**Hand-over after the visit: folding pliers multi-tool**

The customer is a wholesaler of workwear and outdoor gear. It supplies rangers, fencing crews and campsite staff, who carry loose tools and lose them. They want one folding pliers multi-tool: needle-nose pliers with wire cutters, plus a plain knife, serrated blade, saw, scissors, can and bottle opener, awl, flat driver, file and a holder for screwdriver bits. Volume is 50,000 a year.

**Carrying**
- Folded: at most 120 x 42 x 30 mm, pocket clip included. Mass: at most 370 g.
- It hangs from a pocket hem up to 2 mm thick.

**Pliers**
- The tips open at least 24 mm.
- A 400 N squeeze at the middle of the grip leaves no lasting bend.
- The wire cutter gives at least six times the hand's force.

**Other tools**
- All open without unfolding the pliers, and all lock open.
- Long blades hold 5 N m against folding, short tools 2 N m.
- A thumb releases any lock with 5 to 35 N.
- The plain knife has at least 60 mm of edge.
- The flat driver turns screws with 1 mm slots, to 0.5 N m.

**Must fit**
- Bits to ISO 1173 C 6.3, 6.35 mm across flats. The bit stays in when the tool is dropped from 1 m.
- Saw blades with a jigsaw T-shank, 6.3 mm wide and 0.9 to 1.5 mm thick, changed by the user.

**Environment:** rain, sweat and pocket grit, with a drop of oil now and then.

**Our side:** this goes to our cutlery and small-metalwork shop. Two limits there: we don't punch holes or webs narrower than 1.2 times the sheet, and hardening sheet needs an inside bend radius of 1.5 times its thickness.

---

**What the brief turns into**

The 400 N squeeze acts with the hand 85 mm behind the jaw rivet. That is 400 x 85 = 34 N m at the rivet. A wire 10 mm from the rivet then sees 3.4 kN, and the rivet 3.8 kN. Each handle pivot sits 14.8 mm behind the rivet, so a handle must pass 400 x 70 = 28 N m to its jaw.

**Decisions**

1. **The handles fold round the jaws.** Rigid pliers of this reach are about 165 mm long, against 120 allowed. Cut down to 120, they would bring the hand to about 40 mm from the rivet and halve the leverage. With folding handles and pivots 94 mm apart, the closed tool is 109 mm long.

2. **Long tools lie outside the channel, short ones inside it.** If all tools lay in the channels, a long knife would meet the folded jaw. The jaw's cheek comes within 5 mm of the channel floor, and the knife is 13 mm deep. So each handle is a channel (the liner) with a trough on either side, closed by a cover. Four long tools turn on the pliers pivots, one per trough. Five short ones turn at the tails, over the tapering jaw noses. All swing out of the folded tool. Four short tools of 1.8 mm with three 0.25 mm separators make 7.95 mm, within the jaws' 8 mm.

3. **The channel floor is the handle's stop.** The tang's shoulder meets the end of the floor about 8.2 mm from the pivot: 28 N m / 8.2 mm = 3.4 kN. On the flat floor, 5.7 x 1 mm, that is 600 MPa, in 420 stainless that yields near 1300 at 48 HRC. The load passes through the folds into the walls, so the feet of the folds are rounded, 1.9 mm in front and 0.9 behind. A leaf spring under the floor presses on two flats of the tang and holds the handle open or folded, 172° apart.

4. **Crossed jaws on a 7 mm rivet.** Each hub is halved to 4 mm at the lap. The rivet shears at 3800 / 38.5 = 99 MPa. Opening 24 mm at 50 mm reach needs 28°; I give 32°, which opens 27.6 mm.

5. **Separate wire cutters.** The jaws are 48 HRC, so that they stay tough. Fence wire needs a harder edge, so two tool-steel inserts at 60 HRC sit in pockets whose walls take the cut. One screw each only retains them, and they can be replaced. The edges run from 10 to 14 mm off the rivet; beyond that the inserts are cut back to the jaws' throat.

6. **The liner's own edge locks the long tools.** A locking bar behind each blade would add about 3 mm to each handle and bring the width to 44 mm. Instead, the front edge of each wall is cut free as a leaf, 29 mm long, 4.7 wide and 1 thick. It wedges behind a 7° ramp on the tang, up to 6 mm off the pivot. It buckles at π² x 200,000 x 0.39 / (0.7 x 29)² = 1.9 kN, or 11 N m on the blade at that edge and 7 at the leaf's middle. A pip on the leaf keeps the blade shut. The cover is notched so that the thumb reaches the leaf.

7. **One rocker locks all short tools of a handle.** Single leaves don't fit between 1.8 mm layers. An 8.4 mm wide tooth drops into a tapered notch in whichever tang is open. At 2 N m it carries 2000 / 5.7 = 350 N. Its ears stand 1.6 mm beyond the covers for the thumb.

8. **Saw in a holder.** A pocket 6.5 mm wide and 1.5 deep takes the T-shank, and its lugs take push and pull. A sprung retainer covers it and swings aside to change the blade. Our own blade is 1.4 mm thick at the teeth and ground thinner behind them, so it needs no set.

9. **Scissors and bits.** The scissors' fixed blade locks like a knife; a thumb lever works the other against a small spring. The bit sits in a 6.45 mm hexagon against a shoulder, with a 5 x 3 mm magnet behind it.

10. **Clip.** Its arm stands 3.7 mm off the cover's panel, so a 2 mm hem passes. It is screwed to a nut plate in the cover.

**How the pieces are made**

- *Jaws:* investment cast 420; lap and pocket milled, holes drilled, then hardened, ground and polished. A forging would need more milling at the lap.
- *Liners and covers:* pressed from 1.0 and 1.2 mm 420 sheet, with inside bends of 1.5 and 1.8 mm, the shop's limit. Liner eyes are ground in line after hardening.
- *Knife, serrated blade and flat tail tools:* blanked 420, hardened, then ground. The thumb slots keep over 3 mm of web, so they can be punched. The long blades' eyes leave 2.7 mm, under the 2.9 allowed, so they must be drilled. The awl's eye leaves under 1.7 mm, so it is milled.
- *Saw and bit holders, scissor blades, tail locks, cutter inserts, clip nut:* metal injection moulded, since they have pockets, lugs or steps, or, in the inserts, a screw hole too near the edge to punch. Working faces are ground where needed.
- *Saw blade:* blanked from tool steel with its teeth, hardened, ground and blackened.
- *Pins, pivot screws, rivets:* cold headed. *Washers and separators:* punched phosphor bronze.
- *Springs, retainer:* 301 spring stainless. *Clip:* 420, bent and tempered.
- *Bought:* cutter screws M2.5 x 6, clip screws M2 x 3, knurled dowels 2 x 12, magnet, PH2 bit.

**Order of assembly**

1. Cross the jaws, peen the rivet, screw in the cutters.
2. Build up the scissors, the saw with its holder, and the clip on its cover.
3. Put a handle spring in each liner and bring the liner onto its tang.
4. Slide in the inner washers, tail tools and separators on slave pins.
5. Press in the rest dowels and the separators' dowel. Fit each lock spring and lock, then the lock's dowel.
6. Stack washers, long tools, spacers and covers. Push the pivot pins through and drive the screws, with thread locker, until side play is gone.
7. Glue in the magnet, push in the bit, oil, and try every lock.

**Check against the brief**

- *Folded size:* met. 109 x 38 x 26 mm over the clip.
- *Mass:* met, 330 g.
- *Hem:* room met, 3.7 mm; grip to be tested.
- *Tip opening:* met, 27.6 mm.
- *400 N squeeze:* to be tested. At 400 N I estimate 1200 MPa at the foot of the liner's front fold, against a yield near 1300. An 8% margin on an estimate doesn't show that it bears the rating, and a proof load of 1.5 times would yield locally. The fold's stress must be worked out closely before release, and so must the rivet's bending across the lap.
- *Six times at the cutter:* met by sum out to 13.7 mm. It is 85/10 = 8.5 at the inner end and 85/14 = 6.1 at the outer, less 3% for friction at the rivet, which leaves 3.7 mm for wire. An edge out to 21 mm would give only 4 at its end; six there needs the hand 126 mm from the rivet, beyond the handle's end.
- *Opening without unfolding; all tools lock:* met.
- *5 N m on long blades:* to be tested with oiled parts. Buckling has a factor of 1.4 to 2 for a straight leaf; the wedged leaf's bow lowers it and has to be worked in. The ramp also relies on friction and the leaf's own spring. Oiled steel may give 0.1. The leaf leans 1.2 mm in 29 (a 0.9 mm bite and the 0.3 mm washer), which takes 0.04 off what the ramp needs. A 10° ramp would still need 0.18 - 0.04 = 0.14, and a blade could close on fingers. The 7° ramp needs 0.12 - 0.04 = 0.08, which is a thin margin. A flatter ramp would hold better, but the leaf's tip draws back as it leans: at 5° it could take up only 0.03 mm of play, where the eyes have 0.04. At 7° it takes up 0.09.
- *2 N m on short tools:* to be tested with oiled parts. The 350 N bends the lock's 8.4 x 1.2 mm stem, 2.8 mm off the dowel, to about 490 MPa, well under yield, but the flanks need friction to stay wedged. At 6° that is about 0.1, and oil leaves it no margin; at the 4° they have, it is 0.07. At 3° the tooth would hook. It swings on its dowel, and the notch's outer corner, 0.65 mm beyond the dowel's line and 10.3 mm along it, needs 3.6° to let it out. At 4° the tooth sinks 14 times as far as a flank wears. It has 0.4 mm of room under it, but after 0.34 the lock lands on the liner's walls, which is enough for 0.02 mm of wear on a flank. Making tolerances come out of that too, and are still to be set.
- *Release force:* to be tested. Estimates are 22 to 28 N at the leaves and 8 N at the ears, but for ramps at 10° and flanks at 6°. At 7° and 4° they stick harder, and the leaves have only 7 N in hand, so both forces need new sums first.
- *Knife edge:* met, 70 mm.
- *Flat driver:* met by sum. The tip is 4 x 0.8 mm, and 0.5 N m twists it to about 670 MPa, against 0.58 x 1300 = 750 in shear at 48 HRC. Tighter screws belong to the bit.
- *ISO 1173 bits:* met, 6.35 mm in a 6.45 mm hexagon.
- *1 m drop:* missed by sum, and to be tested. In contact the magnet should hold 8.5 N, about 125 times the weight of the 7 g bit, but it sits 0.1 mm short of the bit, and a drop may reach 120. A stop on stone, in under 1000 / 120 = 8 mm, exceeds that, so the socket also needs a spring catch, its hold to be worked out.
- *T-shank blades:* missed in part. The shank fits, but the trough takes blades of at most 77 mm overall, or 65 with set teeth, which catch on the clip's nut plate. Most jigsaw blades are longer and must be cut short. Question to the buyer: will our own 77 mm blades do as spares?
- *Wet use:* to be tested. Most of it is stainless, but the saw blade, cutters and bit are blackened tool steel and rust without oil. Grit can keep a leaf or tooth from seating, so the lock tests must include it.
- *50,000 a year:* not shown. Casting, moulding and press tools suit it; grinding and assembly times are still to be worked out.

Other tight spots: the saw holder's floor is only 0.6 mm thick, and the saw passes 0.2 mm under the clip's screws.

**What holds up release**

The model below has no spring catch for the bit yet. That holds up release, and so do the oiled tests of both kinds of lock, for the fingers' sake. Also open are the 400 N squeeze, the buyer's answer on saw blades, and the tolerances in the tail locks and over the saw: a 1.5 mm blade has only 0.1 mm under the clip's screws.

design.py (build123d, millimetres) builds the pieces and their assembly, and ends with product, the parts list, where each made piece names the folder of its shop programs. Its other words: bodies: what moves as one, the first standing still; joins: how the copies of a body hold; joints: a tree, each at 0 in the pose drawn; stops: copies that meet at the end of a range; followers: pushed along until they touch; springs: their two ends; order: each copy with the way it comes from, and how far; show: about six seconds of the product at work; stands: false if it is held, hung or bolted down; bends: pressed aside as the other moves; limbs: a latch, tab or flap that bends as part of its piece; yearly: how many are made in a year; spec: the ratings, loads, sizes and flows of such a product. Part 1 of 2:

FILE: design.py
"""Folding pliers multi-tool: two handles, four long tools on the pliers pivots, five short ones at the tails."""

from math import asin, atan2, cos, degrees, dist, hypot, radians, sin, sqrt, tan

from build123d import *


def turned(point, angle, about=(0, 0)):
    x, y, a = point[0] - about[0], point[1] - about[1], radians(angle)
    return about[0] + x * cos(a) - y * sin(a), about[1] + x * sin(a) + y * cos(a)


def between(a, b, share):
    return a[0] + share * (b[0] - a[0]), a[1] + share * (b[1] - a[1])


def flipped(corners):
    return [(x, -y, *r) for x, y, *r in corners]


# Outlines are lists of corners: (x, y), or (x, y, radius).
LAND = 0.02  # what a bevel leaves of a cutting edge

# The stack on a pivot, from the middle plane outward
JAW_T, WASHER_T, LINER_T, BLADE_T, COVER_T, TOOL_T, SEPARATOR_T = 8, 0.3, 1, 2.4, 1.2, 1.8, 0.25
CHANNEL = JAW_T / 2 + WASHER_T + 0.05  # room to slide the washers in
TROUGH = CHANNEL + LINER_T
BLADE_Z = TROUGH + WASHER_T
COVER_Z = BLADE_Z + BLADE_T + WASHER_T
FACE = COVER_Z + COVER_T
EYE_D, RING_HOLE, WASHER_D, SPACER_D = 5, 5.1, 9.5, 12.4
PIN_D, PIN_L = EYE_D - 0.04, 2 * FACE - 0.3  # shorter than the stack, so that the screw takes out the side play
THREAD, THREAD_DEPTH, TAP_DRILL, TAP_DRILL_DEPTH, SCREW_L = 3, 6.5, 2.5, 8.5, 6
HEAD_D, HEAD_H, KEY, KEY_DEPTH = 8, 1.6, 2, 1.2
HEAD = [(HEAD_D / 2, 0), (HEAD_D / 2, 0.5, 0.3), (2.5, HEAD_H, 0.5), (0, HEAD_H)]

# Dowels in a handle's tail: the lock rocks on one; shut tools and its spring rest on the second; the third keeps the separators from turning
DOWEL_D, DOWEL_L, DOWEL_HOLE, ROCKER, REST, KEEPER = 2, 12, 2.05, (82.5, -5.5), (77.5, -4.2), (86.4, -4.3)  # fast in the walls, and short of the blades' edges
LOBE_R, LOBE_FLANK, LOBE_PLAY = 2.7, 40, 0.1  # the walls swell round the lock's dowel, into hollows on the inside of its stem
LOBE_TIP = (ROCKER[0], ROCKER[1] - LOBE_R / cos(radians(LOBE_FLANK)))
lobe_foot = lambda side, y: (LOBE_TIP[0] + side * (y - LOBE_TIP[1]) / tan(radians(LOBE_FLANK)), y, 0.6)

# Handle: x runs from the pliers pivot to the tail; tools come out at the front (+y), the jaws go in at the back
SPAN, BACK, FRONT, STOP_X = 94, 9.3, 8.2, 3.5
COVER_R, RELIEF, FLANGE_Z, FLANGE_FROM, FLANGE_TO = 1.8, 0.4, TROUGH + 0.4, STOP_X + 0.05, 89.3
STEP_FROM, STEP_TO, STEP_Z, STEP_END_Z, BRIDGE_FROM, BRIDGE_TO, BRIDGE_Z = 52, 65, 3.2, 1.7, 69, 77, 0.5 - FLANGE_Z  # the step follows the folded jaws' taper
COVER = [(FLANGE_FROM, -BACK - 1), (FLANGE_FROM, -6, 0.7), (1.8, -6, 0.7), (0.8, -7, 1), (-7.6, -7, 7.2), (-7.6, 7.9, 7.5), (5.8, 7.9, 5.5), (8, 0.4, 1.5),
         (26.3, 0.4, 2), (31.4, FRONT, 1.5), (85.5, FRONT, 3), (88, 7.4, 2), (91, 8, 5), (101.7, 8, 9.5), (101.7, -5.7, 2), (FLANGE_TO, -5.7, 0.8), (FLANGE_TO, -BACK - 1)]
PANEL = [(5.6, -5.8, 5), (70.5, -5.8, 1.5), (72.8, -4.2, 1.5), (87, -4.2, 3.5), (87, 5.4, 3.5), (5.6, 5.4, 5)]
BEAD, BEAD_H = [(24, 4.1, 1.4), (86.5, 4.1, 1.3), (84, 7.2, 1.5), (24, 7.2, 1.4)], 0.7
BRIDGE = [(x, z, 0.6) for x, z in ((STEP_FROM, FLANGE_Z), (STEP_FROM + 1, STEP_Z), (STEP_TO, STEP_END_Z), (STEP_TO, 4), (BRIDGE_FROM, 4), (BRIDGE_FROM, BRIDGE_Z),
                                   (BRIDGE_TO, BRIDGE_Z), (BRIDGE_TO, FLANGE_Z))]
FLOOR_FROM, FLOOR_END, FLOOR_Y, LINER_R = -2.5, 40, 8.8, 1.5  # the floor reaches over the pivot and carries the squeeze to the tang
WALL_Y, EAR_END = FLOOR_Y - LINER_T - LINER_R, 42.4
NOSE_Y, FRONT_FOOT_R, REAR_FOOT_R = 4.3, 1.9, 0.9  # the squeeze pulls at the foot of each fold, so both are rounded
LINER = [(-7.2, -7.2, 7), (1.5, -7.2, 1), (STOP_X + 1, -BACK, 1), (50, -BACK, 0.6), (51.5, -7.4, 0.6), (BRIDGE_TO, -7.25),
         lobe_foot(-1, -7.3), (*LOBE_TIP, LOBE_R), lobe_foot(1, -7.3), (101, -5.6, 5), (101, 6.8, 6.5), (88, 6.8, 3), (85, 5.1, 3),
         (47, 5.1, 2), (45, 7, 0.6), (EAR_END + 0.7, 7, 0.5), (EAR_END + 0.1, WALL_Y), (FLOOR_END, WALL_Y), (FLOOR_FROM, WALL_Y), (FLOOR_FROM, NOSE_Y, FRONT_FOOT_R),
         (-7.2, NOSE_Y, 2.7)]

# Lock leaves are the free front edges of the walls. Each has a toothed thumb grip in the cover's notch, and a pip that keeps its blade shut
LEAF_TIP, LEAF_ROOT, LEAF_BACK, LEAF_SLOT, LEAF_REACH = 4.9, 34, 1.6, 1.25, 1.9  # set free, the tip reaches so far into the tang's thickness
THUMB_FROM, THUMB_PITCH, THUMB_TEETH, THUMB_DEPTH = 9, 2.4, 5, 0.45
THUMB_GRIP = [(THUMB_FROM + THUMB_PITCH * k / 2, WALL_Y - THUMB_DEPTH * (k % 2), 0.6) for k in range(2 * THUMB_TEETH + 1)]
LEAF = [(LEAF_TIP, LEAF_BACK, 1.8), (LEAF_TIP, WALL_Y, 0.2), *THUMB_GRIP]
PIP, PIP_TOP, PIP_H = (6.75, 3.45), 1.4, 0.45
REAR_FOOT = (LEAF_ROOT + 1, WALL_Y, REAR_FOOT_R)
FOLDS = (FLOOR_FROM, LEAF_TIP - LEAF_SLOT), (REAR_FOOT[0] - REAR_FOOT_R, FLOOR_END)  # walls and floor are joined before and behind the leaves
LEAF_SET = degrees(asin((PIP_H - WASHER_T) / (LEAF_ROOT - PIP[0])))
LEAF_FREE = LEAF_SET + degrees(asin((WASHER_T + LEAF_REACH) / (LEAF_ROOT - LEAF_TIP)))

# Handle spring: its ears rest on the walls, its knee bears under the floor, and its tip presses on the jaw's cam
SPRING_T, SPRING_W, SPRING_TIP, SPRING_KNEE, SPRING_SET, SPRING_FREE = LINER_R, 6, FLOOR_FROM + 0.3, 35.5, 1.8, 3.4
SPRING = [(SPRING_TIP, SPRING_W / 2, 0.8), (FLOOR_END + 0.1, SPRING_W / 2, 0.5), (FLOOR_END + 0.1, TROUGH, 0.5), (EAR_END, TROUGH, 0.5)]
SPRING += flipped(SPRING)[::-1]
CAM_R, CAM_FLAT, CAM_BIAS = 6.1, 5, 5  # a flat for the open handle and one for the folded, each turned so that the spring presses the handle home

# Pliers: x runs from the rivet to the tip, the nose lies at +y and the tang at -y
OPENING, SPLAY, PIVOT, NECK = 32, 8, (-14.8, -9.6), (3.5, -10.8)
FOLD, CAM_ARM = 180 - SPLAY, sqrt(CAM_R**2 - CAM_FLAT**2)
HUB_R, CHEEK_Y, THROAT, TAPER_FROM, NOSE_FROM, TIP, TIP_T, JAW_CHAMFER = 9.5, 12.5, 1.3, 12, 32.5, 50, 2.4, 0.5
NOSE_BACK = [(TIP, 0), (TIP, 1.9), (35, 7.2, 6), (24, 8.7, 28), (16, CHEEK_Y)]
NUT_FROM, NUT_PITCH, NUT_DEPTHS, NUT_TOOTH, GRIP_PITCH, GRIP_TEETH, GRIP_DEPTH = 21.8, 2.2, (2.6, 2.9, 2.6, 1.9, 1), 0.9, 1.2, 13, 0.3
TOE = 0.2  # the nose's root stands back, so that the tips meet first
CAM_FROM, CAM_TO = turned((CAM_ARM, CAM_FLAT), CAM_BIAS), turned((-CAM_ARM, CAM_FLAT), -FOLD - CAM_BIAS)
JAW_TANG = [(FLOOR_FROM, FLOOR_Y, 0.3), (FLOOR_FROM, CAM_FLAT / cos(radians(CAM_BIAS)) + FLOOR_FROM * tan(radians(CAM_BIAS)), 0.3), (*CAM_FROM, 0.5), (5.85, 3.65, 5.7), (6.3, -2.8, 5.7), (*CAM_TO, 0.5),
            (*turned((CAM_ARM, CAM_FLAT), -FOLD - CAM_BIAS), 3)]  # as it lies in the open handle; its shoulder meets the liner's floor
RIVET_D, RIVET_HEAD, RIVET_PLAY = 7, 8.4, 0.1
CUTTER_BACK, CUTTER_SCREW, CUTTER_THREAD, CUTTER_HOLE = 7, (13.4, 4.4), 2.5, 2.8
CUTTER_T, CUTTER_LAP, CUTTER_ANGLE, CUTTER_LEAD = 2.6, 0.3, 60, 0.06  # both edges lie in the lap's plane; only their inner ends are eased, to lead them past each other
CUTTER = [(10, -CUTTER_LAP), (14, -CUTTER_LAP), (14, THROAT, 0.5), (21, THROAT), (21, 2, 0.4), (18.6, 3.3, 1), (18, CUTTER_BACK, 1.6), (10, CUTTER_BACK, 0.4)]
CUTTER_EDGE, CUTTER_HEEL = [(9, -CUTTER_LAP), (22, -CUTTER_LAP)], [(CUTTER[0][0], CUTTER_BACK + 1), (CUTTER[0][0], -1)]

# Tail lock
LOCK_T, LOCK_IN, LOCK_DROP, LOCK_REST, LOCK_LIFT = 1.2, -2.2, 5, 6.2, 5  # its angles: wedged in a notch, on the shut tools, lifted
STEM_FROM, STEM_W, EARS_FROM, EARS_TO, EARS_W = -5, 10.2, 7.3, 15.7, 2 * (FACE + HEAD_H)
RIDE_R, LUG_R, LUG_T, TOOTH_W = 6.3, 1.9, 1.2, 2 * CHANNEL - 0.3
TOOTH_TIP, TOOTH_HALF, TOOTH_TAPER, NOTCH_END = 5.3, 1.15, 4, 4.9  # tooth and notch have the same flanks, and wedge before the tooth bottoms
flank = lambda side, depth: (side * (TOOTH_HALF + (depth - TOOTH_TIP) * tan(radians(TOOTH_TAPER))), -depth)  # a point of the notch's wall, so far from the tail pivot
TOOTH = [turned((SPAN - ROCKER[0] + x, y - ROCKER[1]), -LOCK_DROP) for x, y in (flank(-1, 7), flank(1, 7), flank(1, TOOTH_TIP), flank(-1, TOOTH_TIP))]
LOCK_LIP = [(EARS_TO - 1.2, LOCK_IN), (EARS_TO, LOCK_IN), (EARS_TO, LOCK_IN + 0.6), (EARS_TO - 0.7, LOCK_IN + 0.6)]  # open tools stop against it
LOCK_WIRE, LOCK_COIL, LOCK_TURNS, LOCK_LEGS, LOCK_PRELOAD = 0.9, 1.75, 4, (4.5, 5.3), 35
LOCK_WRAP = 360 * LOCK_TURNS - LOCK_DROP + degrees(atan2(REST[1] - ROCKER[1], REST[0] - ROCKER[0]) + asin((LOCK_COIL + (LOCK_WIRE + DOWEL_D) / 2) / dist(ROCKER, REST)))
LOCK_RISE = (LOCK_WIRE + 0.05) * LOCK_WRAP / 360

# Long tools: x runs from the pivot to the tip, the spine lies at +y. Heel and kick stop on the cover's flange; the leaf wedges behind the ramp
HEEL, SPINE, BELLY, KICK_Y, KICK_LAND = 8.9, 9.2, 7.1, BACK - COVER_T, 0.8  # the kick is bevelled clear of the cover's bend and lands on the flat
LOCK_RAMP, LOCK_BITE, LOCK_ARM = 7, 0.2, 6  # the leaf goes on up the ramp until it has taken up the play of eyes and heel, about 1 deep
RAMP_TOP = LEAF_TIP + (BLADE_T - LOCK_BITE) * tan(radians(LOCK_RAMP))
LOCK_FACE = RAMP_TOP + 0.05
RAMP, KICK_BEVEL = ([(-RAMP_TOP, HEEL), (-RAMP_TOP, -HEEL)], BLADE_T, LOCK_RAMP - 90), ([(-6, -KICK_Y), (9.6, -KICK_Y)], KICK_LAND, 45)
KNIFE_RAMP, KNIFE_KICK = ((edge, BLADE_T - z, -angle) for edge, z, angle in (RAMP, KICK_BEVEL))
TANG = [(-STOP_X, HEEL, 0.4), (-STOP_X, 6.3, 0.6), (-LOCK_FACE, 4.6, 1.5), (-LOCK_FACE, -LOCK_ARM, 0.4), (-2.4, -7.7, 7), (6.5, -KICK_Y, 5), (8.8, -KICK_Y, 0.8)]
DETENT, DETENT_D, DETENT_DEPTH = turned(PIP, 1), 2.4, 0.6  # a little ahead of the pip, which so draws the kick onto its stop
THUMB_SLOT = [(8.2, 5.9, 1.3), (12, 1.6, 1.5), (24.5, 2.4, 1.5), (24.5, 5.9, 1.5)]  # its web to the spine is wide enough to punch
SERRATED_HEEL, SERRATED_CORNER, SERRATED_TIP = (10.5, -3.6), (75, -2.8), (85, 7)
SERRATED_EDGES = [[between(SERRATED_HEEL, SERRATED_CORNER, k) for k in (0.15, 1.2)], [between(SERRATED_CORNER, SERRATED_TIP, k) for k in (-0.6, 1.2)]]
SERRATED_FLANK, SERRATED_HONE = (0.3, 15), (LAND, 25)  # what each leaves, and its angle; every scallop is ground to the honed edge
SCALLOP_FROM, SCALLOP_PITCH, SCALLOPS, SCALLOP_R, SCALLOP_DEPTH = 28.3, 4.3, 11, 3.5, 0.5
KNIFE_FROM, KNIFE_EDGE, KNIFE_BELLY, KNIFE_SWEEP, KNIFE_TIP = 14, -4, 45, 37, 84
KNIFE_BEVELS = [(0.4, 8), (LAND, 18)]  # the flank and the honed edge: what each leaves, and its angle
KNIFE_CENTRE = (KNIFE_TIP - KNIFE_BELLY * sin(radians(KNIFE_SWEEP)), KNIFE_EDGE + KNIFE_BELLY)

# Scissors: two half-lapped blades. Shut, the thumb pad meets the shank; open, the moving blade's shoulder meets the shank's end
SNIP, SNIP_OPEN, SNIP_D, SNIP_HEAD, SNIP_BEVEL, SHANK_Y, SHANK_END, PAD_END = (52.6, 2.6), 20, 3, 4.2, 45, 4.8, 45.3, 21
SNIP_TAIL, SNIP_TAIL_HEAD, SNIP_PINCH = 2.4, 3.6, 0.03  # the rivet is peened against its shoulder, which leaves its head this much short
HOLLOW, HOLLOW_AT, HOLLOW_ENDS = 0.12, 58, (49, 83)  # the moving blade is ground hollow between heel and tip: drawn flat, it presses the edges together
FIXED_EDGE, MOVING_EDGE = [(81.5, 1.4), (58, 3.4)], [(58, -0.4), (83, -0.4)]
FIXED_SHANK = TANG + [(8.7, 0, 6), (9, SHANK_Y, 1), (SHANK_END, SHANK_Y, 0.3), (SHANK_END, FRONT, 0.3)]
FIXED_BLADE = [(30, 6), (34, 1.5, 2), (39, 1.5, 2), (43.6, 3.3, 1), (48.5, -2.4, 4), (60, -2.6, 20), (78.5, -1.5, 4), (*FIXED_EDGE[0], 0.4), FIXED_EDGE[1],
               (55.5, 7.4, 4), (SHANK_END - 1, 7.4)]
MOVING_BLADE = [(9.7, SHANK_Y, 1), (12.5, SHANK_Y, 1), (20, -2.4, 3), (30, -2.4, 3), (36, -1.2, 2), (46, -1.6, 1.5), (47.6, 2, 3), (46.7, FRONT, 0.3), (54, FRONT, 10),
                (81.5, 5, 2), (*MOVING_EDGE[1], 0.4), (57, MOVING_EDGE[0][1], 0.5), (55, -3.2, 3), (45, -5.4, 10), (16, -5.4, 4), (13.5, -BELLY, 1.5), (9.7, -BELLY, 1.5)]
PAD_WINDOW = [(11.8, 2.4, 0.5), (11.8, -2.6, 0.5), (17.4, -2.6, 0.5)]
HOOKS, HOOK_HOLE, HOOK_R, HOOK_L = [(37.5, 3.3), (37, -2.9)], 1.2, 1.6, 0.6  # staggered, so that the coil lies midway between shank and lever
SNIP_WIRE, SNIP_COIL, SNIP_TURNS, SNIP_LEG, SNIP_PRELOAD = 0.8, 2.8, 2, 12.5, 41

# Saw and holder, from the retainer's side: the spine lies at -y
SAW_T, SHANK_W, SHANK_MID, SHANK_FROM, LUGS, LUGS_W = 1.4, 6.3, -1.8, 10, (15, 18.5), 8.2  # the pocket takes a jigsaw's T-shank, 0.9 to 1.5 thick
HOLDER_END, POCKET_Z, SEAT_Z, RIM_Y, LIP_FROM, LIP_Y, LIP_Z, LIP_TOP = 29.8, 0.6, 2.1, -6.3, 25.5, -5.1, 2.55, 3.2
LIPS = [[(LIP_FROM, LIP_Y, 0.5), (LIP_FROM, -7.8, 0.5), (29, -7.8, 0.5), (29, LIP_Y, 0.5)],  # one holds the retainer's front corner down, the other its rear and the shank's tail
        [(8.8, -2, 0.5), (7.8, -5, 0.5), (9, -7, 0.5), (11.5, -7, 0.5), (11.5, -2, 0.5)]]
HOLDER = flipped(TANG) + [(10.5, 5, 2), (22.5, BELLY, 2), (HOLDER_END - 0.4, BELLY, 0.6), (HOLDER_END, -8.3, 1.5)]
SEAT = [(8, 9), (8, -3), (10.5, -5.2), (13.5, -5.2), (14.5, RIM_Y), (32, RIM_Y), (32, 5.6), (28.1, 5.6, 0.4), (28.1, 9)]  # rim and corner post stop the retainer
NAIL_NICK, SHANK_PLAY = [(14, -HEEL), (19, -HEEL)], 0.1
POCKET_Y = SHANK_MID + SHANK_W / 2 + SHANK_PLAY
LEAD_INS = [([(22.5, BELLY), (10.5, 5)], SEAT_Z - 1.1, 30), ([(LUGS[1], POCKET_Y), (23, POCKET_Y)], SEAT_Z - 0.7, 35)]  # for the retainer's tongue
SAW_BACK, SAW_EDGE, SAW_FROM, SAW_PITCH, SAW_TEETH, SAW_GULLET = -7.2, 2.2, 36, 3.7, 13, 2
SAW_TIP, SAW_BEVEL = 0.5, 35  # blanked teeth keep a flat tip, which is ground sharp from left and right in turn
SAW_TAPER, SAW_BACK_T = 2, 0.8  # both faces fall away behind the teeth and clear the kerf
SAW_NOSE = [(81.6, SAW_BACK, 0.6), (82.4, -5.7, 0.6), (80.5, -4.2, 0.6), (85, -3, 0.6), (87, SAW_EDGE, 0.4)]
RETAINER_T, RETAINER_AT, RETAINER_SWING, RETAINER_EYE, RETAINER_EYE_D, STUD_D, STUD_HEAD, STUD_TAIL = 0.35, (25, 4.8), 114, (25, -4), 1.3, 2, 3.4, 3
RETAINER = [(9, 1.8, 1), (9.3, -2.7, 1), (11, -5.2, 0.5), (13.5, -5.2), (27.6, -5.9, 0.5), (28.4, -3.5, 1), (27.2, 7, 2), (22.4, 7, 2)]
TONGUE_ROOT, TONGUE_TIP, TONGUE_Y, TONGUE_W, TONGUE_SLOT, TONGUE_FREE = 11.5, 22.5, -0.6, 2.8, 0.9, 5
TONGUE_SET = degrees(asin((SEAT_Z - POCKET_Z - SAW_T) / (TONGUE_TIP - TONGUE_ROOT)))

# Tail tools: x runs from the pivot to the tip, the spine lies at -y. The lock's tooth holds them shut on a slope, rides over the round and wedges in the notch
FLAT, KICK, SHOULDER_X, SHOULDER_Y = 5, -REST[1] - DOWEL_D / 2, 4.45, -8.4
TAIL_TANG = [(6, KICK, 1), (3, FLAT, 1), (-1, FLAT, 1), (-2.7, 5.7, 0.5), (-6.2, 3.7, 5.8), (-RIDE_R, -5.1, 6.15), flank(-1, 6.15), flank(-1, NOTCH_END), flank(1, NOTCH_END), flank(1, 6),
             (2.4, -6, 0.3), (3.2, -5.2, 0.3), (SHOULDER_X, -5.2, 0.3), (SHOULDER_X, SHOULDER_Y, 0.4), (7.5, SHOULDER_Y, 1.5)]
KEEPER_R, SEPARATOR_HOLE = dist(KEEPER, (SPAN, 0)), DOWEL_D + 0.1
SEPARATOR = [(-KEEPER_R - 1.6, 1.1, 1.2), (-0.9, 4.7, 4.6), (4.7, 4.7, 4.6)]
SEPARATOR += flipped(SEPARATOR)[::-1]
FILE = TAIL_TANG + [(13.3, -7.3, 1), (14.3, -4.6, 0.8), (21.2, -7, 1.5), (44.4, -7, 12), (50.5, -5.2, 1), (50.5, -1.3, 1), (28, KICK, 20)]

FILE_CUT, FILE_PITCH, FILE_ROWS, FILE_ANGLE, FILE_DEPTH, FILE_EDGE, FILE_BEVEL = (10, -8), 1, 30, 35, 0.28, [(50.5, -9), (50.5, 3)], 15
DRIVER = TAIL_TANG + [(12, -7.7, 2), (36.5, -7.7, 8), (41.4, -6.9), (41.4, -2.9), (33.3, -1, 10), (21, -1.5, 1), (18.8, KICK, 1)]
DRIVER_EDGE, DRIVER_LAND, DRIVER_BEVEL = [(41.4, -9), (41.4, 1)], 0.8, 9
AWL = TAIL_TANG + [(11, -6.1, 2), (20.6, -5.9, 1), (23.3, -7.2, 0.6), (24, -5.7, 0.5), (39, -4.1, 50), (51.4, -0.8), (51.4, -0.5), (19.5, 2.2, 2), (17.8, KICK, 1)]
AWL_EYE, AWL_EYE_L, AWL_EYE_W, AWL_EDGE, AWL_BEVEL = (34, -1.7), 5, 2.6, [(53, -0.6), (19.5, 2.2)], 55
OPENER = TAIL_TANG + [(11, -6.1, 2), (17.2, -6.1, 3), (23, -8.3, 5), (33, -8.2, 20), (41.4, -7.3, 1), (41.5, -4.8, 1), (38.8, -3.9, 1), (32.3, 3), (30.6, 3),
                      (29.4, -4.7, 0.8), (17.5, -2.8, 1.2), (18.6, 0.6, 1.2), (22.8, 0, 0.4), (21.3, KICK, 1.2)]

OPENER_EDGE, OPENER_BEVEL = [(30.8, 4.3), (29.7, -2.8)], 40
BIT_AF, BIT_L, SOCKET_AF, MAGNET_D, MAGNET_L, MAGNET_SUNK = 6.35, 32, 6.45, 5, 3, 0.1  # the socket takes bits to ISO 1173 C 6.3, and its floor their thrust
SOCKET_Y, SOCKET_W, SOCKET_FROM, SOCKET_TO, SOCKET_CHAMFER, WINDOW_L, WINDOW_W = -1.4, 9.2, 19, 34, 1.1, 11, 3.6
NECK_STEP, NECK_DEPTH, NECK_WINDOW = [(6, -10), (11, -10), (18.5, 5), (6, 5)], 1, [(9.5, -2.6, 0.5), (14.2, 0.9, 0.5), (9.5, 1.2, 0.5)]

# Pocket clip: z = 0 on the cover's panel
CLIP_T, CLIP_W, CLIP_Y, CLIP_FROM, CLIP_FOLD, CLIP_R = 0.9, 7.4, 0.8, 75.5, 87.1, 1.4
CLIP_KNEE, CLIP_SLOPE, CLIP_FLARE, CLIP_TIP, CLIP_BEND_R, CLIP_FREE, CLIP_CORNER = 56, 21, 60, 2.5, 2, 4, 1
CLIP_SCREWS, CLIP_THREAD, CLIP_HOLE, CLIP_WINDOW, CLIP_WINDOW_W = (78.5, 83.3), 2, 2.4, (73.3, 85.6), 4.3
NUT_W, NUT_BOSS, NUT_FLANGE, NUT_RIM, NUT_PLAY = 4, COVER_T - 0.1, 0.6, 0.5, 0.2  # the clip's nut plate sits in a slot of the cover, and the saw's teeth pass under its flange

POSE = {"scissors": 13, "snip": 4, "knife": 0, "serrated": 27.5, "saw": 16.5, "file": 178, "driver": 150, "awl": 120, "opener": 76, "bit": 180}


def outline(corners):
    with BuildSketch() as sketch:
        with BuildLine():
            FilletPolyline(*[c[:2] for c in corners], radius=[c[2] if len(c) > 2 else 0 for c in corners], close=True)
        make_face()
    face = sketch.face()
    return face if face.normal_at().Z > 0 else -face


def u_slot(root, tip, y, width, gap, r):
    """The corners of the cut that frees a tongue of that width, its tip rounded by r."""
    out, w, end = gap if tip > root else -gap, width / 2, 0.45 * gap
    half = [(tip, w, r), (root, w, end), (root, w + gap, end), (tip + out, w + gap, r + 0.8 * gap)]
    return [(u, y + v, radius) for u, v, radius in half + flipped(half)[::-1]]


def bevel(edge, z, angle):
    """What the wheel takes off along a straight edge: the metal lies to its left and rises from z at angle (falls, if negative)."""
    along, slope, rise = Vector(edge[1]) - Vector(edge[0]), tan(radians(angle)), 4 if angle > 0 else -4
    with BuildPart() as wedge:
        with BuildSketch(Plane((*edge[0], z), x_dir=(-along.Y, along.X, 0), z_dir=along)):
            add(outline([(-1, -slope), (rise / slope, rise), (-1, rise)]))
        extrude(amount=along.length)
    return wedge.part


def ground(blank, bevels):
    with BuildPart() as part:
        add(blank)
        for edge, z, angle in bevels:
            add(bevel(edge, z, angle), mode=Mode.SUBTRACT)
    return part.part


def revolved(profile):
    """A round part from its half section (radius, z)."""
    with BuildPart() as part:
        with BuildSketch(Plane.XZ):
            add(outline(profile))
        revolve(axis=Axis.Z)
    return part.part


def countersunk(d, head, z, crown=0):
    """The half section of a rivet's countersunk head, flush with the face at z."""
    return [(0, z + crown), *[(head / 2 - crown, z + crown)] * bool(crown), (head / 2, z), (d / 2, z - (head - d) / 2)]


def flat_tool(corners, thickness, *windows):
    """A flat piece with its pivot hole at the origin."""
    with BuildPart() as part:
        with BuildSketch():
            add(outline(corners))
            Circle(EYE_D / 2, mode=Mode.SUBTRACT)
            for window in windows:
                add(outline(window), mode=Mode.SUBTRACT)
        extrude(amount=thickness)
    return part.part


def long_tool(corners, detent, *windows):
    """A flat piece with the pip's hole in the face toward its liner."""
    with BuildPart() as part:
        add(flat_tool(corners, BLADE_T, *windows))
        with Locations(detent):
            Cylinder(DETENT_D / 2, 2 * DETENT_DEPTH, mode=Mode.SUBTRACT)
    return part.part


def torsion_spring(wire, coil, wrap, legs, rise, hook=0):
    with BuildPart() as spring:
        Cylinder(coil + wire / 2, abs(rise) + wire)
        Hole(coil - wire / 2)
        for length, angle, way in ((legs[0], 0, -1), (legs[1], wrap, 1)):
            z, down = way * rise / 2, -way * rise / abs(rise)
            points = [(0, z), (way * length, z)] + [(way * length, z + down * (HOOK_R + hook))] * bool(hook)
            with BuildLine(mode=Mode.PRIVATE) as path:
                spots = [(*turned((x, -coil), angle), z) for x, z in points]
                FilletPolyline(*spots, radius=HOOK_R) if hook else Line(*spots)
            with BuildSketch(Plane(path.line @ 0, z_dir=path.line % 0)):
                Circle(wire / 2 - 0.005)
            sweep(path=path.line)
    return spring.part


# ---- Pliers

TANG_IN_JAW = [(*turned((PIVOT[0] - x, PIVOT[1] + y), SPLAY, PIVOT), r) for x, y, r in JAW_TANG]
JAW_RIVET = countersunk(RIVET_D, RIVET_HEAD, JAW_T / 2)
JAW_RIVET += flipped(JAW_RIVET)[::-1]
CUTTER_BEVELS = [(CUTTER_EDGE, -LAND, -CUTTER_ANGLE), (CUTTER_HEEL, -CUTTER_LEAD, 4)]


def on_shoulder(y):
    """A point of the shoulder that the other jaw's neck meets when the pliers are wide open."""
    a, b = (turned(corner, -OPENING) for corner in flipped([NECK, TANG_IN_JAW[-1]]))
    return between(a, b, (y - a[1]) / (b[1] - a[1]))


def lap():
    """The room for the other jaw's hub, and the pocket whose walls back the cutter."""
    with BuildSketch() as room:
        Circle(HUB_R + 0.3)
        add(outline([on_shoulder(15), (-12, 15), (-12, 0), (-8, -5.6), (-2.3, -15), (24, -15), between(CUTTER[5], CUTTER[4], 2), *CUTTER[5:7], on_shoulder(CUTTER_BACK)]))
    return room.face()


def jaw_body():
    nut_teeth = [p for k, y in enumerate(NUT_DEPTHS, 1) for p in ((NUT_FROM + NUT_PITCH * (k - 0.55), y), (NUT_FROM + NUT_PITCH * (k - 0.1), y - NUT_TOOTH))][:-1]
    grip_teeth = [(NOSE_FROM + GRIP_PITCH * (k + step / 3), GRIP_DEPTH * (step == 0) + TOE * (1 - k / GRIP_TEETH)) for k in range(1, GRIP_TEETH + 1) for step in (-1, 0, 1)]
    side_view = [(-25, JAW_T / 2), (TAPER_FROM, JAW_T / 2), (TIP, TIP_T / 2)]
    with BuildPart() as jaw:
        with BuildSketch():
            Circle(HUB_R)
            add(outline([(0, THROAT), (NUT_FROM, THROAT), *nut_teeth, (NOSE_FROM, TOE), *grip_teeth, *NOSE_BACK, on_shoulder(CHEEK_Y), turned((HUB_R - 0.05, 0), 113)]))
            add(outline([(0, -1.5), *TANG_IN_JAW, (*NECK, 1), turned((HUB_R - 0.05, 0), -34)]))
        extrude(amount=JAW_T / 2, both=True)
        with BuildSketch(Plane.XZ):
            add(outline(side_view + flipped(side_view)[::-1]))
        extrude(amount=20, both=True, mode=Mode.INTERSECT)
        back = jaw.edges().filter_by(lambda e: e.center().X > NOSE_BACK[-1][0] and e.center().Y > max(NUT_DEPTHS) and abs(e.center().Z) > 1)
        chamfer(back, JAW_CHAMFER)
    return jaw.part


def make_jaw():
    with BuildPart() as jaw:
        add(jaw_body())
        extrude(lap(), JAW_T, dir=(0, 0, -1), mode=Mode.SUBTRACT)
        with Locations((0, 0, JAW_T / 2)):
            CounterSinkHole((RIVET_D + RIVET_PLAY) / 2, (RIVET_HEAD + RIVET_PLAY) / 2, counter_sink_angle=90)
        with Locations(PIVOT):
            Hole(EYE_D / 2)
        with Locations(CUTTER_SCREW):
            Hole(CUTTER_THREAD / 2)
    return jaw.part


def make_jaw_rivet():
    return revolved(JAW_RIVET)


def cutter_blank():
    with BuildPart() as cutter:
        extrude(outline(CUTTER), -CUTTER_T)
        with Locations(CUTTER_SCREW):
            Hole(CUTTER_HOLE / 2)
    return cutter.part


def make_cutter():
    return ground(cutter_blank(), CUTTER_BEVELS)


# ---- Handles

def leaf_window(front):
    """The corners of the window in which a leaf stands, up to y = front."""
    return [(LEAF_ROOT + 1, front), (LEAF_TIP - LEAF_SLOT, front), (LEAF_TIP - LEAF_SLOT, LEAF_BACK - LEAF_SLOT, 3), (LEAF_ROOT + 1, LEAF_BACK - LEAF_SLOT, 0.6),
            (LEAF_ROOT + 1, LEAF_BACK, 0.6)]


def lock_leaf():
    """As it lies while its pip rides on a tang."""
    with BuildPart() as leaf:
        extrude(Pos(Z=CHANNEL) * outline([(LEAF_ROOT + 0.05, LEAF_BACK), *LEAF, (LEAF_ROOT + 0.05, WALL_Y)]), LINER_T)
        for z, mode in ((TROUGH, Mode.ADD), (CHANNEL, Mode.SUBTRACT)):
            with Locations((*PIP, z)):
                Cone(PIP_TOP / 2 + PIP_H, PIP_TOP / 2, PIP_H, align=(Align.CENTER, Align.CENTER, Align.MIN), mode=mode)
    return leaf.part.rotate(Axis((LEAF_ROOT, 0, TROUGH), (0, -1, 0)), LEAF_SET)


def make_liner():
    with BuildPart() as liner:
        with BuildSketch(Plane.XY.offset(CHANNEL)):
            add(outline(LINER))
            add(outline([*leaf_window(FLOOR_Y), (LEAF_ROOT, LEAF_BACK), (LEAF_ROOT, WALL_Y), (LEAF_ROOT + 1, WALL_Y)]), mode=Mode.SUBTRACT)
            with Locations((0, 0), (SPAN, 0)):
                Circle(EYE_D / 2, mode=Mode.SUBTRACT)
            with Locations(ROCKER, REST, KEEPER):
                Circle(DOWEL_D / 2, mode=Mode.SUBTRACT)
        extrude(amount=LINER_T)
        add(lock_leaf())
        for start, end in FOLDS:
            with BuildSketch(Plane.YZ.offset(start)):
                with Locations((WALL_Y, CHANNEL - LINER_R)):
                    Circle(LINER_R + LINER_T)
                    Circle(LINER_R, mode=Mode.SUBTRACT)
                    Rectangle(CHANNEL, CHANNEL, align=Align.MIN, mode=Mode.INTERSECT)
            extrude(amount=end - start)
        extrude(outline([(LEAF_ROOT, WALL_Y), REAR_FOOT, (REAR_FOOT[0], FLOOR_Y), (LEAF_ROOT, FLOOR_Y)]), FACE, mode=Mode.SUBTRACT)
        with Locations((FLOOR_FROM, FLOOR_Y, 0)):  # half of the floor
            Box(FLOOR_END - FLOOR_FROM, LINER_T, CHANNEL - LINER_R, align=(Align.MIN, Align.MAX, Align.MIN))
        mirror(about=Plane.XY)
    return liner.part


def make_handle_spring():
    middle = WALL_Y + SPRING_T / 2
    with BuildPart() as spring:
        with BuildLine():
            FilletPolyline((EAR_END, middle), (SPRING_KNEE, middle), turned((SPRING_TIP, middle), SPRING_SET, (SPRING_KNEE, middle)), radius=4.5 * SPRING_T)
        with BuildSketch(Plane.YZ.offset(EAR_END)):
            with Locations((middle, 0)):
                Rectangle(SPRING_T, 2 * TROUGH)
        sweep()
        with BuildSketch(Plane.XZ):
            add(outline(SPRING))
        extrude(amount=FLOOR_Y, both=True, mode=Mode.INTERSECT)
    return spring.part


def cover_form(depth):
    """All that lies deeper than depth under a cover's outer face."""
    with BuildPart() as form:
        with BuildSketch(Plane.YZ.offset(-15)):
            add(outline([(depth - BACK, -12), (15, -12), (15, FACE - depth), (depth - BACK, FACE - depth, COVER_R + COVER_T - depth)]))
        extrude(amount=125)
        for corners, height in ((PANEL, RELIEF), (BEAD, BEAD_H)):
            with BuildSketch(Plane.XY.offset(FACE - depth)):
                add(outline(corners))
                offset(amount=-depth * tan(radians(22.5)))
            extrude(amount=height, taper=45)
    return form.part


def cover(flange):
    with BuildPart() as part:
        add(cover_form(0))
        add(cover_form(COVER_T), mode=Mode.SUBTRACT)
        extrude(outline(COVER), 15, both=True, mode=Mode.INTERSECT)
        with BuildSketch(Plane.XZ):
            add(outline([(-10, FLANGE_Z), *flange, (105, FLANGE_Z), (105, 15), (-10, 15)]))
        extrude(amount=15, both=True, mode=Mode.INTERSECT)
        with Locations((0, 0), (SPAN, 0)):
            Hole(EYE_D / 2)
    return part.part


def make_bridge_cover():
    return cover(BRIDGE)


def make_plain_cover():
    return cover([]).mirror(Plane.XY)


def nut_slot(rim=0):
    with BuildSketch() as slot:
        with Locations((sum(CLIP_SCREWS) / 2, 0)):
            SlotCenterToCenter(CLIP_SCREWS[1] - CLIP_SCREWS[0], NUT_W + 2 * rim)
    return slot.face()


def make_clip_cover():
    with BuildPart() as part:
        add(make_plain_cover())
        extrude(Pos(0, -CLIP_Y) * nut_slot(NUT_PLAY), -15, mode=Mode.SUBTRACT)
    return part.part


def clip_nut_blank():
    with BuildPart() as nut:
        extrude(nut_slot(), NUT_BOSS)
        extrude(nut_slot(NUT_RIM), -NUT_FLANGE)
    return nut.part


def make_clip_nut():
    with BuildPart() as nut:
        add(clip_nut_blank())
        with Locations([(x, 0) for x in CLIP_SCREWS]):
            Hole(CLIP_THREAD / 2)
    return nut.part


def with_socket(profile, top, key, depth, cross=False):
    with BuildPart() as part:
        add(revolved(profile))
        with BuildSketch(Plane.XY.offset(top)):
            if cross:
                with PolarLocations(0, 2, angular_range=180):
                    Rectangle(key, 0.5)
            else:
                RegularPolygon(key / 2, 6, major_radius=False)
        extrude(amount=-depth, mode=Mode.SUBTRACT)
    return part.part


PIN = [*HEAD[::-1], (PIN_D / 2, 0), (PIN_D / 2, 0.15 - PIN_L), (PIN_D / 2 - 0.15, -PIN_L), (0, -PIN_L)]


def make_pivot_pin():
    with BuildPart() as pin:
        add(with_socket(PIN, HEAD_H, KEY, KEY_DEPTH))
        with Locations(Pos(Z=-PIN_L) * Rot(X=180)):
            CounterSinkHole(THREAD / 2, THREAD / 2 + 0.3, THREAD_DEPTH, 90)
            Hole(TAP_DRILL / 2, TAP_DRILL_DEPTH)
    return pin.part


def make_pivot_screw():
    return with_socket([*HEAD[::-1], (THREAD / 2, 0), (THREAD / 2, 0.4 - SCREW_L), (THREAD / 2 - 0.4, -SCREW_L), (0, -SCREW_L)], HEAD_H, KEY, KEY_DEPTH)


def ring(d, thickness):
    with BuildPart() as part:
        Cylinder(d / 2, thickness, align=(Align.CENTER, Align.CENTER, Align.MIN))
        Hole(RING_HOLE / 2)
    return part.part


def make_washer():
    return ring(WASHER_D, WASHER_T)


def make_spacer():
    return ring(SPACER_D, COVER_Z - TROUGH)


def make_separator():
    with BuildPart() as part:
        with BuildSketch():
            add(outline(SEPARATOR))
            Circle(RING_HOLE / 2, mode=Mode.SUBTRACT)
            with Locations((-KEEPER_R, 0)):
                Circle(SEPARATOR_HOLE / 2, mode=Mode.SUBTRACT)
        extrude(amount=SEPARATOR_T)
    return part.part


def lobe_room():
    """The hollows in which the lobes of the liner's walls turn."""
    with BuildPart() as room:
        with BuildSketch(Plane.XY.offset(TOOTH_W / 2)):
            Circle(LOBE_R + LOBE_PLAY)
        extrude(amount=STEM_W / 2)
        mirror(about=Plane.XY)
    return room.part


def lock_blank():
    """The T-shaped rocker, about its dowel."""
    stem = [(STEM_FROM, STEM_W / 2, 0.6), (EARS_FROM, STEM_W / 2)]
    ear = [(LOCK_IN - LOCK_T, EARS_W / 2, 1.5), (LOCK_IN + 0.4, EARS_W / 2), (LOCK_IN + 0.4, FACE + 0.3), (LOCK_IN, FACE + 0.3, 0.3)]
    with BuildPart() as lock:
        with BuildSketch(Plane.XZ.offset(-LOCK_IN)):
            add(outline(stem + flipped(stem)[::-1]))
        extrude(amount=LOCK_T)
        add(lobe_room(), mode=Mode.SUBTRACT)
        with BuildSketch(Plane.YZ.offset(EARS_FROM)):
            add(outline(ear + flipped(ear)[::-1]))
        extrude(amount=EARS_TO - EARS_FROM)
        extrude([outline(TOOTH), outline(LOCK_LIP)], TOOTH_W / 2, both=True)
        with BuildSketch(Plane.XY.offset(-TOOTH_W / 2), Plane.XY.offset(TOOTH_W / 2 - LUG_T)):
            add(outline([(-LUG_R - 0.3, LOCK_IN), (LUG_R + 0.3, LOCK_IN), (LUG_R - 0.1, LUG_R, 1.8), (0.1 - LUG_R, LUG_R, 1.8)]))
        extrude(amount=LUG_T)
    return lock.part


def make_lock():
    with BuildPart() as lock:
        add(lock_blank())
        Hole(DOWEL_HOLE / 2)
    return lock.part


def make_lock_spring():
    return torsion_spring(LOCK_WIRE, LOCK_COIL, LOCK_WRAP, LOCK_LEGS, LOCK_RISE)

def clip_path():
    """The clip's middle line (x, z) from its fold to its tip, and the radius of its knee and foot."""
    top, r = 2 * CLIP_R + 1.5 * CLIP_T, CLIP_BEND_R + CLIP_T / 2
    low = CLIP_T / 2 + r - r * cos(radians(CLIP_FLARE / 2 - CLIP_SLOPE)) / cos(radians(CLIP_FLARE / 2))
    foot = (CLIP_KNEE - (top - low) / tan(radians(CLIP_SLOPE)), low)
    return [(CLIP_FOLD, top), (CLIP_KNEE, top), foot, turned((foot[0] - CLIP_TIP - r * tan(radians(CLIP_FLARE / 2)), low), CLIP_SLOPE - CLIP_FLARE, foot)], r


def make_clip():
    points, r = clip_path()
    with BuildPart() as clip:
        with BuildLine(Plane.XZ):
            Line((CLIP_FROM, CLIP_T / 2), (CLIP_FOLD, CLIP_T / 2))
            JernArc((CLIP_FOLD, CLIP_T / 2), (1, 0), CLIP_R + CLIP_T / 2, 180)
            FilletPolyline(*points, radius=r)
        with BuildSketch(Plane((CLIP_FROM, 0, CLIP_T / 2), x_dir=(0, 1, 0), z_dir=(1, 0, 0))):
            Rectangle(CLIP_W, CLIP_T)
        sweep()
        fillet(clip.edges().filter_by(lambda e: e.length < 1 and min(abs(e.center().X - x) for x in (points[-1][0], CLIP_FROM)) < 0.01), CLIP_CORNER)
        with BuildSketch(Plane.XY.offset(CLIP_T + CLIP_R)):
            with Locations((sum(CLIP_WINDOW) / 2, 0)):
                RectangleRounded(CLIP_WINDOW[1] - CLIP_WINDOW[0], CLIP_WINDOW_W, 2)
        extrude(amount=3, mode=Mode.SUBTRACT)
        with Locations([(x, 0) for x in CLIP_SCREWS]):
            Hole(CLIP_HOLE / 2)
    return clip.part


# ---- Blades

def on_edge(x, depth):
    return x, depth + between(SERRATED_HEEL, SERRATED_CORNER, (x - SERRATED_HEEL[0]) / (SERRATED_CORNER[0] - SERRATED_HEEL[0]))[1]

SERRATED = TANG + [(*SERRATED_HEEL, 1.5), SERRATED_CORNER, SERRATED_TIP, (45, SPINE, 400), (15, SPINE, 100)]
SERRATED_GRIND = [(edge, BLADE_T - land, -angle) for land, angle in (SERRATED_FLANK, SERRATED_HONE) for edge in SERRATED_EDGES]
SCALLOP_CENTRES = [on_edge(SCALLOP_FROM + SCALLOP_PITCH * k, SCALLOP_DEPTH - SCALLOP_R) for k in range(SCALLOPS)]
KNIFE = TANG + [(10.5, KNIFE_EDGE, 1.5), (KNIFE_CENTRE[0] + KNIFE_BELLY * tan(radians(KNIFE_SWEEP / 2)), KNIFE_EDGE, KNIFE_BELLY - 0.1),
                turned((KNIFE_CENTRE[0], KNIFE_EDGE), KNIFE_SWEEP, KNIFE_CENTRE), (58, SPINE, 200), (15, SPINE, 100)]
KNIFE_GRIND = [([(KNIFE_FROM, KNIFE_EDGE), (KNIFE_CENTRE[0], KNIFE_EDGE)], (BLADE_T + side * land) / 2, side * angle) for land, angle in KNIFE_BEVELS for side in (1, -1)]


def make_serrated_blade():
    rise = BLADE_T - LAND
    wheel = revolved([(0, 0), (SCALLOP_R + rise / tan(radians(SERRATED_HONE[1])), 0), (SCALLOP_R, rise), (SCALLOP_R, BLADE_T), (0, BLADE_T)])
    with BuildPart() as blade:
        add(ground(long_tool(SERRATED, (*DETENT, 0), THUMB_SLOT), [RAMP, KICK_BEVEL, *SERRATED_GRIND]))
        for centre in SCALLOP_CENTRES:
            add(Pos(centre) * Rot(Z=-90) * wheel, mode=Mode.SUBTRACT)
    return blade.part


def make_knife():
    with BuildPart() as blade:
        add(ground(long_tool(KNIFE, (*DETENT, BLADE_T), THUMB_SLOT), [KNIFE_RAMP, KNIFE_KICK, *KNIFE_GRIND]))
        for edge, z, angle in KNIFE_GRIND:  # each bevel runs on round the belly
            end = bevel(edge, z, angle).faces().sort_by(Axis.X)[-1]
            revolve(end, Axis((*KNIFE_CENTRE, 0), (0, 0, 1)), KNIFE_SWEEP + 8, mode=Mode.SUBTRACT)
    return blade.part


# ---- Scissors

FIXED_GRIND, MOVING_GRIND = [(FIXED_EDGE, BLADE_T / 2 - LAND, -SNIP_BEVEL)], [(MOVING_EDGE, BLADE_T / 2 + LAND, SNIP_BEVEL)]
SCISSOR_RIVET = countersunk(SNIP_D, SNIP_HEAD, BLADE_T / 2, 0.2) + [(SNIP_D / 2, 0), (SNIP_TAIL / 2, 0)] + flipped(countersunk(SNIP_TAIL, SNIP_TAIL_HEAD, BLADE_T / 2, 0.2))[::-1]
HOOK_ENDS = HOOKS[0], turned(HOOKS[1], POSE["snip"], SNIP)
SNIP_SPREAD = degrees(asin(dist(*HOOK_ENDS) / 2 / hypot(SNIP_LEG, SNIP_COIL)) - atan2(SNIP_COIL, SNIP_LEG))
SNIP_WRAP = 360 * SNIP_TURNS + 180 - 2 * SNIP_SPREAD
SNIP_RISE = -(SNIP_WIRE + 0.02) * SNIP_WRAP / 360


def fixed_blade_blank():
    with BuildPart() as blade:
        add(ground(long_tool(FIXED_SHANK, (*DETENT, 0)), [KICK_BEVEL]))
        extrude(outline(FIXED_BLADE), BLADE_T / 2)
        with Locations(Pos(SNIP) * Rot(X=180)):
            CounterSinkHole((SNIP_TAIL + RIVET_PLAY) / 2, (SNIP_TAIL_HEAD + RIVET_PLAY) / 2, counter_sink_angle=90)
        with Locations(HOOKS[0]):
            Hole(HOOK_HOLE / 2)
    return blade.part


def make_fixed_scissor_blade():
    return ground(fixed_blade_blank(), [RAMP, *FIXED_GRIND])


def moving_blade_blank():
    with BuildPart() as blade:
        with BuildSketch():
            add(outline(MOVING_BLADE))
            add(outline(PAD_WINDOW), mode=Mode.SUBTRACT)
        extrude(amount=BLADE_T)
        with Locations((PAD_END, 0, 0)):  # only the thumb pad keeps the whole thickness
            Box(SPAN, 30, BLADE_T / 2, align=(Align.MIN, Align.CENTER, Align.MIN), mode=Mode.SUBTRACT)
        with Locations((*SNIP, BLADE_T)):
            CounterSinkHole((SNIP_D + RIVET_PLAY) / 2, SNIP_HEAD / 2 - SNIP_PINCH, counter_sink_angle=90)
        with Locations(HOOKS[1]):
            Hole(HOOK_HOLE / 2)
    return blade.part


def make_moving_scissor_blade():
    with BuildPart() as blade:
        add(ground(moving_blade_blank(), MOVING_GRIND))
        with BuildSketch(Plane.XZ):
            add(outline([*[(x, BLADE_T / 2) for x in HOLLOW_ENDS], (HOLLOW_AT, BLADE_T / 2 + HOLLOW)]))
        extrude(amount=10, both=True, mode=Mode.SUBTRACT)
    return blade.part


def make_scissor_rivet():
    return revolved(SCISSOR_RIVET)


def make_scissor_spring():
    return torsion_spring(SNIP_WIRE, SNIP_COIL, SNIP_WRAP, (SNIP_LEG, SNIP_LEG), SNIP_RISE, HOOK_L)


# ---- Saw

def t_shank(end, play=0):
    """The corners of a T-shank, from one edge at x = end round its tail to the other."""
    w, lug, a, b = SHANK_W / 2 + play, LUGS_W / 2 + play, LUGS[0] - play, LUGS[1] + play
    half = [(SHANK_FROM - play, w - 1.2, 0.5), (SHANK_FROM + 1.5, w, 0.5), (a, w, 0.4), (a, lug, 0.4), (b, lug, 0.4), (b, w, 0.4), (end, w)]
    return [(x, SHANK_MID + y, *r) for x, y, *r in half[::-1] + flipped(half)]


TEETH = [(SAW_FROM + SAW_PITCH * k + dx, SAW_EDGE - dy, r) for k in range(SAW_TEETH + 1) for dx, dy, r in ((0, 0, 0), (SAW_TIP, 0, 0), (SAW_PITCH - 0.3, SAW_GULLET, 0.5))][:-2]
SAW_BLADE = t_shank(HOLDER_END + 0.3) + [(HOLDER_END + 0.3, SAW_BACK, 0.5), *SAW_NOSE, *TEETH[::-1]]
SAW_GRIND = [([(SAW_FROM + SAW_PITCH * k + dx, SAW_EDGE) for dx in (3, -0.5)], *((SAW_T - LAND, -SAW_BEVEL), (LAND, SAW_BEVEL))[k % 2]) for k in range(SAW_TEETH + 1)]
SAW_RELIEF = [([(SAW_FROM - 2, SAW_BACK), (SAW_NOSE[-1][0] + 1, SAW_BACK)], (SAW_T + side * SAW_BACK_T) / 2, side * SAW_TAPER) for side in (1, -1)]
TONGUE_CUT = u_slot(TONGUE_ROOT - 0.6, TONGUE_TIP, TONGUE_Y, TONGUE_W, TONGUE_SLOT, TONGUE_W / 2 - 0.1)
STUD_GRIP = SEAT_Z + RETAINER_T
STUD = [(0, STUD_GRIP + 0.2), (STUD_HEAD / 2, STUD_GRIP + 0.2, 0.15), (STUD_HEAD / 2, STUD_GRIP), (STUD_D / 2, STUD_GRIP), (STUD_D / 2, (STUD_TAIL - STUD_D) / 2),
        (STUD_TAIL / 2, 0), (0, 0)]


def saw_holder_blank():
    with BuildPart() as holder:
        add(long_tool(HOLDER, (DETENT[0], -DETENT[1], 0)))
        extrude([Pos(Z=SEAT_Z) * outline(lip) for lip in LIPS], LIP_TOP - SEAT_Z)
        extrude(Pos(Z=SEAT_Z) * outline(SEAT), LIP_Z - SEAT_Z, mode=Mode.SUBTRACT)
        extrude(Pos(Z=POCKET_Z) * outline(t_shank(HOLDER_END + 1, SHANK_PLAY)), SEAT_Z - POCKET_Z, mode=Mode.SUBTRACT)
        add([bevel(NAIL_NICK, BLADE_T - 0.9, 35), bevel(flipped(KICK_BEVEL[0])[::-1], *KICK_BEVEL[1:]), *[bevel(*lead) for lead in LEAD_INS]], mode=Mode.SUBTRACT)
        with Locations(Pos(RETAINER_AT) * Rot(X=180)):
            CounterSinkHole((STUD_D + RIVET_PLAY) / 2, (STUD_TAIL + RIVET_PLAY) / 2, counter_sink_angle=90)
    return holder.part


def make_saw_holder():
    return ground(saw_holder_blank(), [RAMP])


def make_saw_blade():
    with BuildPart() as saw:
        extrude(outline(SAW_BLADE), SAW_T)
    return ground(saw.part, SAW_GRIND + SAW_RELIEF)


def make_retainer():
    room = Pos(TONGUE_ROOT, TONGUE_Y) * Box(TONGUE_TIP - TONGUE_ROOT + 0.1, TONGUE_W + 0.1, 2, align=(Align.MIN, Align.CENTER, Align.CENTER))
    with BuildPart() as retainer:
        with BuildSketch():
            add(outline(RETAINER))
            add(outline(TONGUE_CUT), mode=Mode.SUBTRACT)
            with Locations(RETAINER_AT):
                Circle((STUD_D + RIVET_PLAY) / 2, mode=Mode.SUBTRACT)
            with Locations(RETAINER_EYE):
                Circle(RETAINER_EYE_D / 2, mode=Mode.SUBTRACT)
        extrude(amount=RETAINER_T)
        tongue = retainer.part & room
        add(room, mode=Mode.SUBTRACT)
        add(tongue.rotate(Axis((TONGUE_ROOT, 0, RETAINER_T), (0, 1, 0)), TONGUE_SET))  # it presses on the shank
    return retainer.part


def make_retainer_rivet():
    return revolved(STUD)


# ---- Tail tools

FILE_RUN = turned((22, 0), FILE_ANGLE)
FILE_GRIND = [(FILE_EDGE, TOOL_T / 2, FILE_BEVEL)]
DRIVER_GRIND = [(DRIVER_EDGE, (TOOL_T + side * DRIVER_LAND) / 2, side * DRIVER_BEVEL) for side in (1, -1)]
AWL_GRIND, OPENER_GRIND = [(AWL_EDGE, TOOL_T - LAND, -AWL_BEVEL)], [(OPENER_EDGE, TOOL_T - LAND, -OPENER_BEVEL)]


def make_file():
    with BuildPart() as tool:
        add(ground(flat_tool(FILE, TOOL_T), FILE_GRIND))
        grooves = [Plane((FILE_CUT[0] + FILE_PITCH * k, FILE_CUT[1], TOOL_T - FILE_DEPTH), x_dir=turned(FILE_RUN, 90), z_dir=FILE_RUN) for k in range(FILE_ROWS)]
        with BuildSketch(*grooves):
            Polygon((0, 0), *[(side * (FILE_DEPTH + 0.01), FILE_DEPTH + 0.01) for side in (1, -1)], align=None)
        extrude(amount=hypot(*FILE_RUN), mode=Mode.SUBTRACT)
    return tool.part


def make_driver():
    return ground(flat_tool(DRIVER, TOOL_T), DRIVER_GRIND)


def make_awl():
    with BuildPart() as awl:
        add(ground(flat_tool(AWL, TOOL_T), AWL_GRIND))
        with BuildSketch():
            with Locations(AWL_EYE):
                SlotOverall(AWL_EYE_L, AWL_EYE_W)
        extrude(amount=TOOL_T, mode=Mode.SUBTRACT)
    return awl.part


def make_opener():
    return ground(flat_tool(OPENER, TOOL_T), OPENER_GRIND)
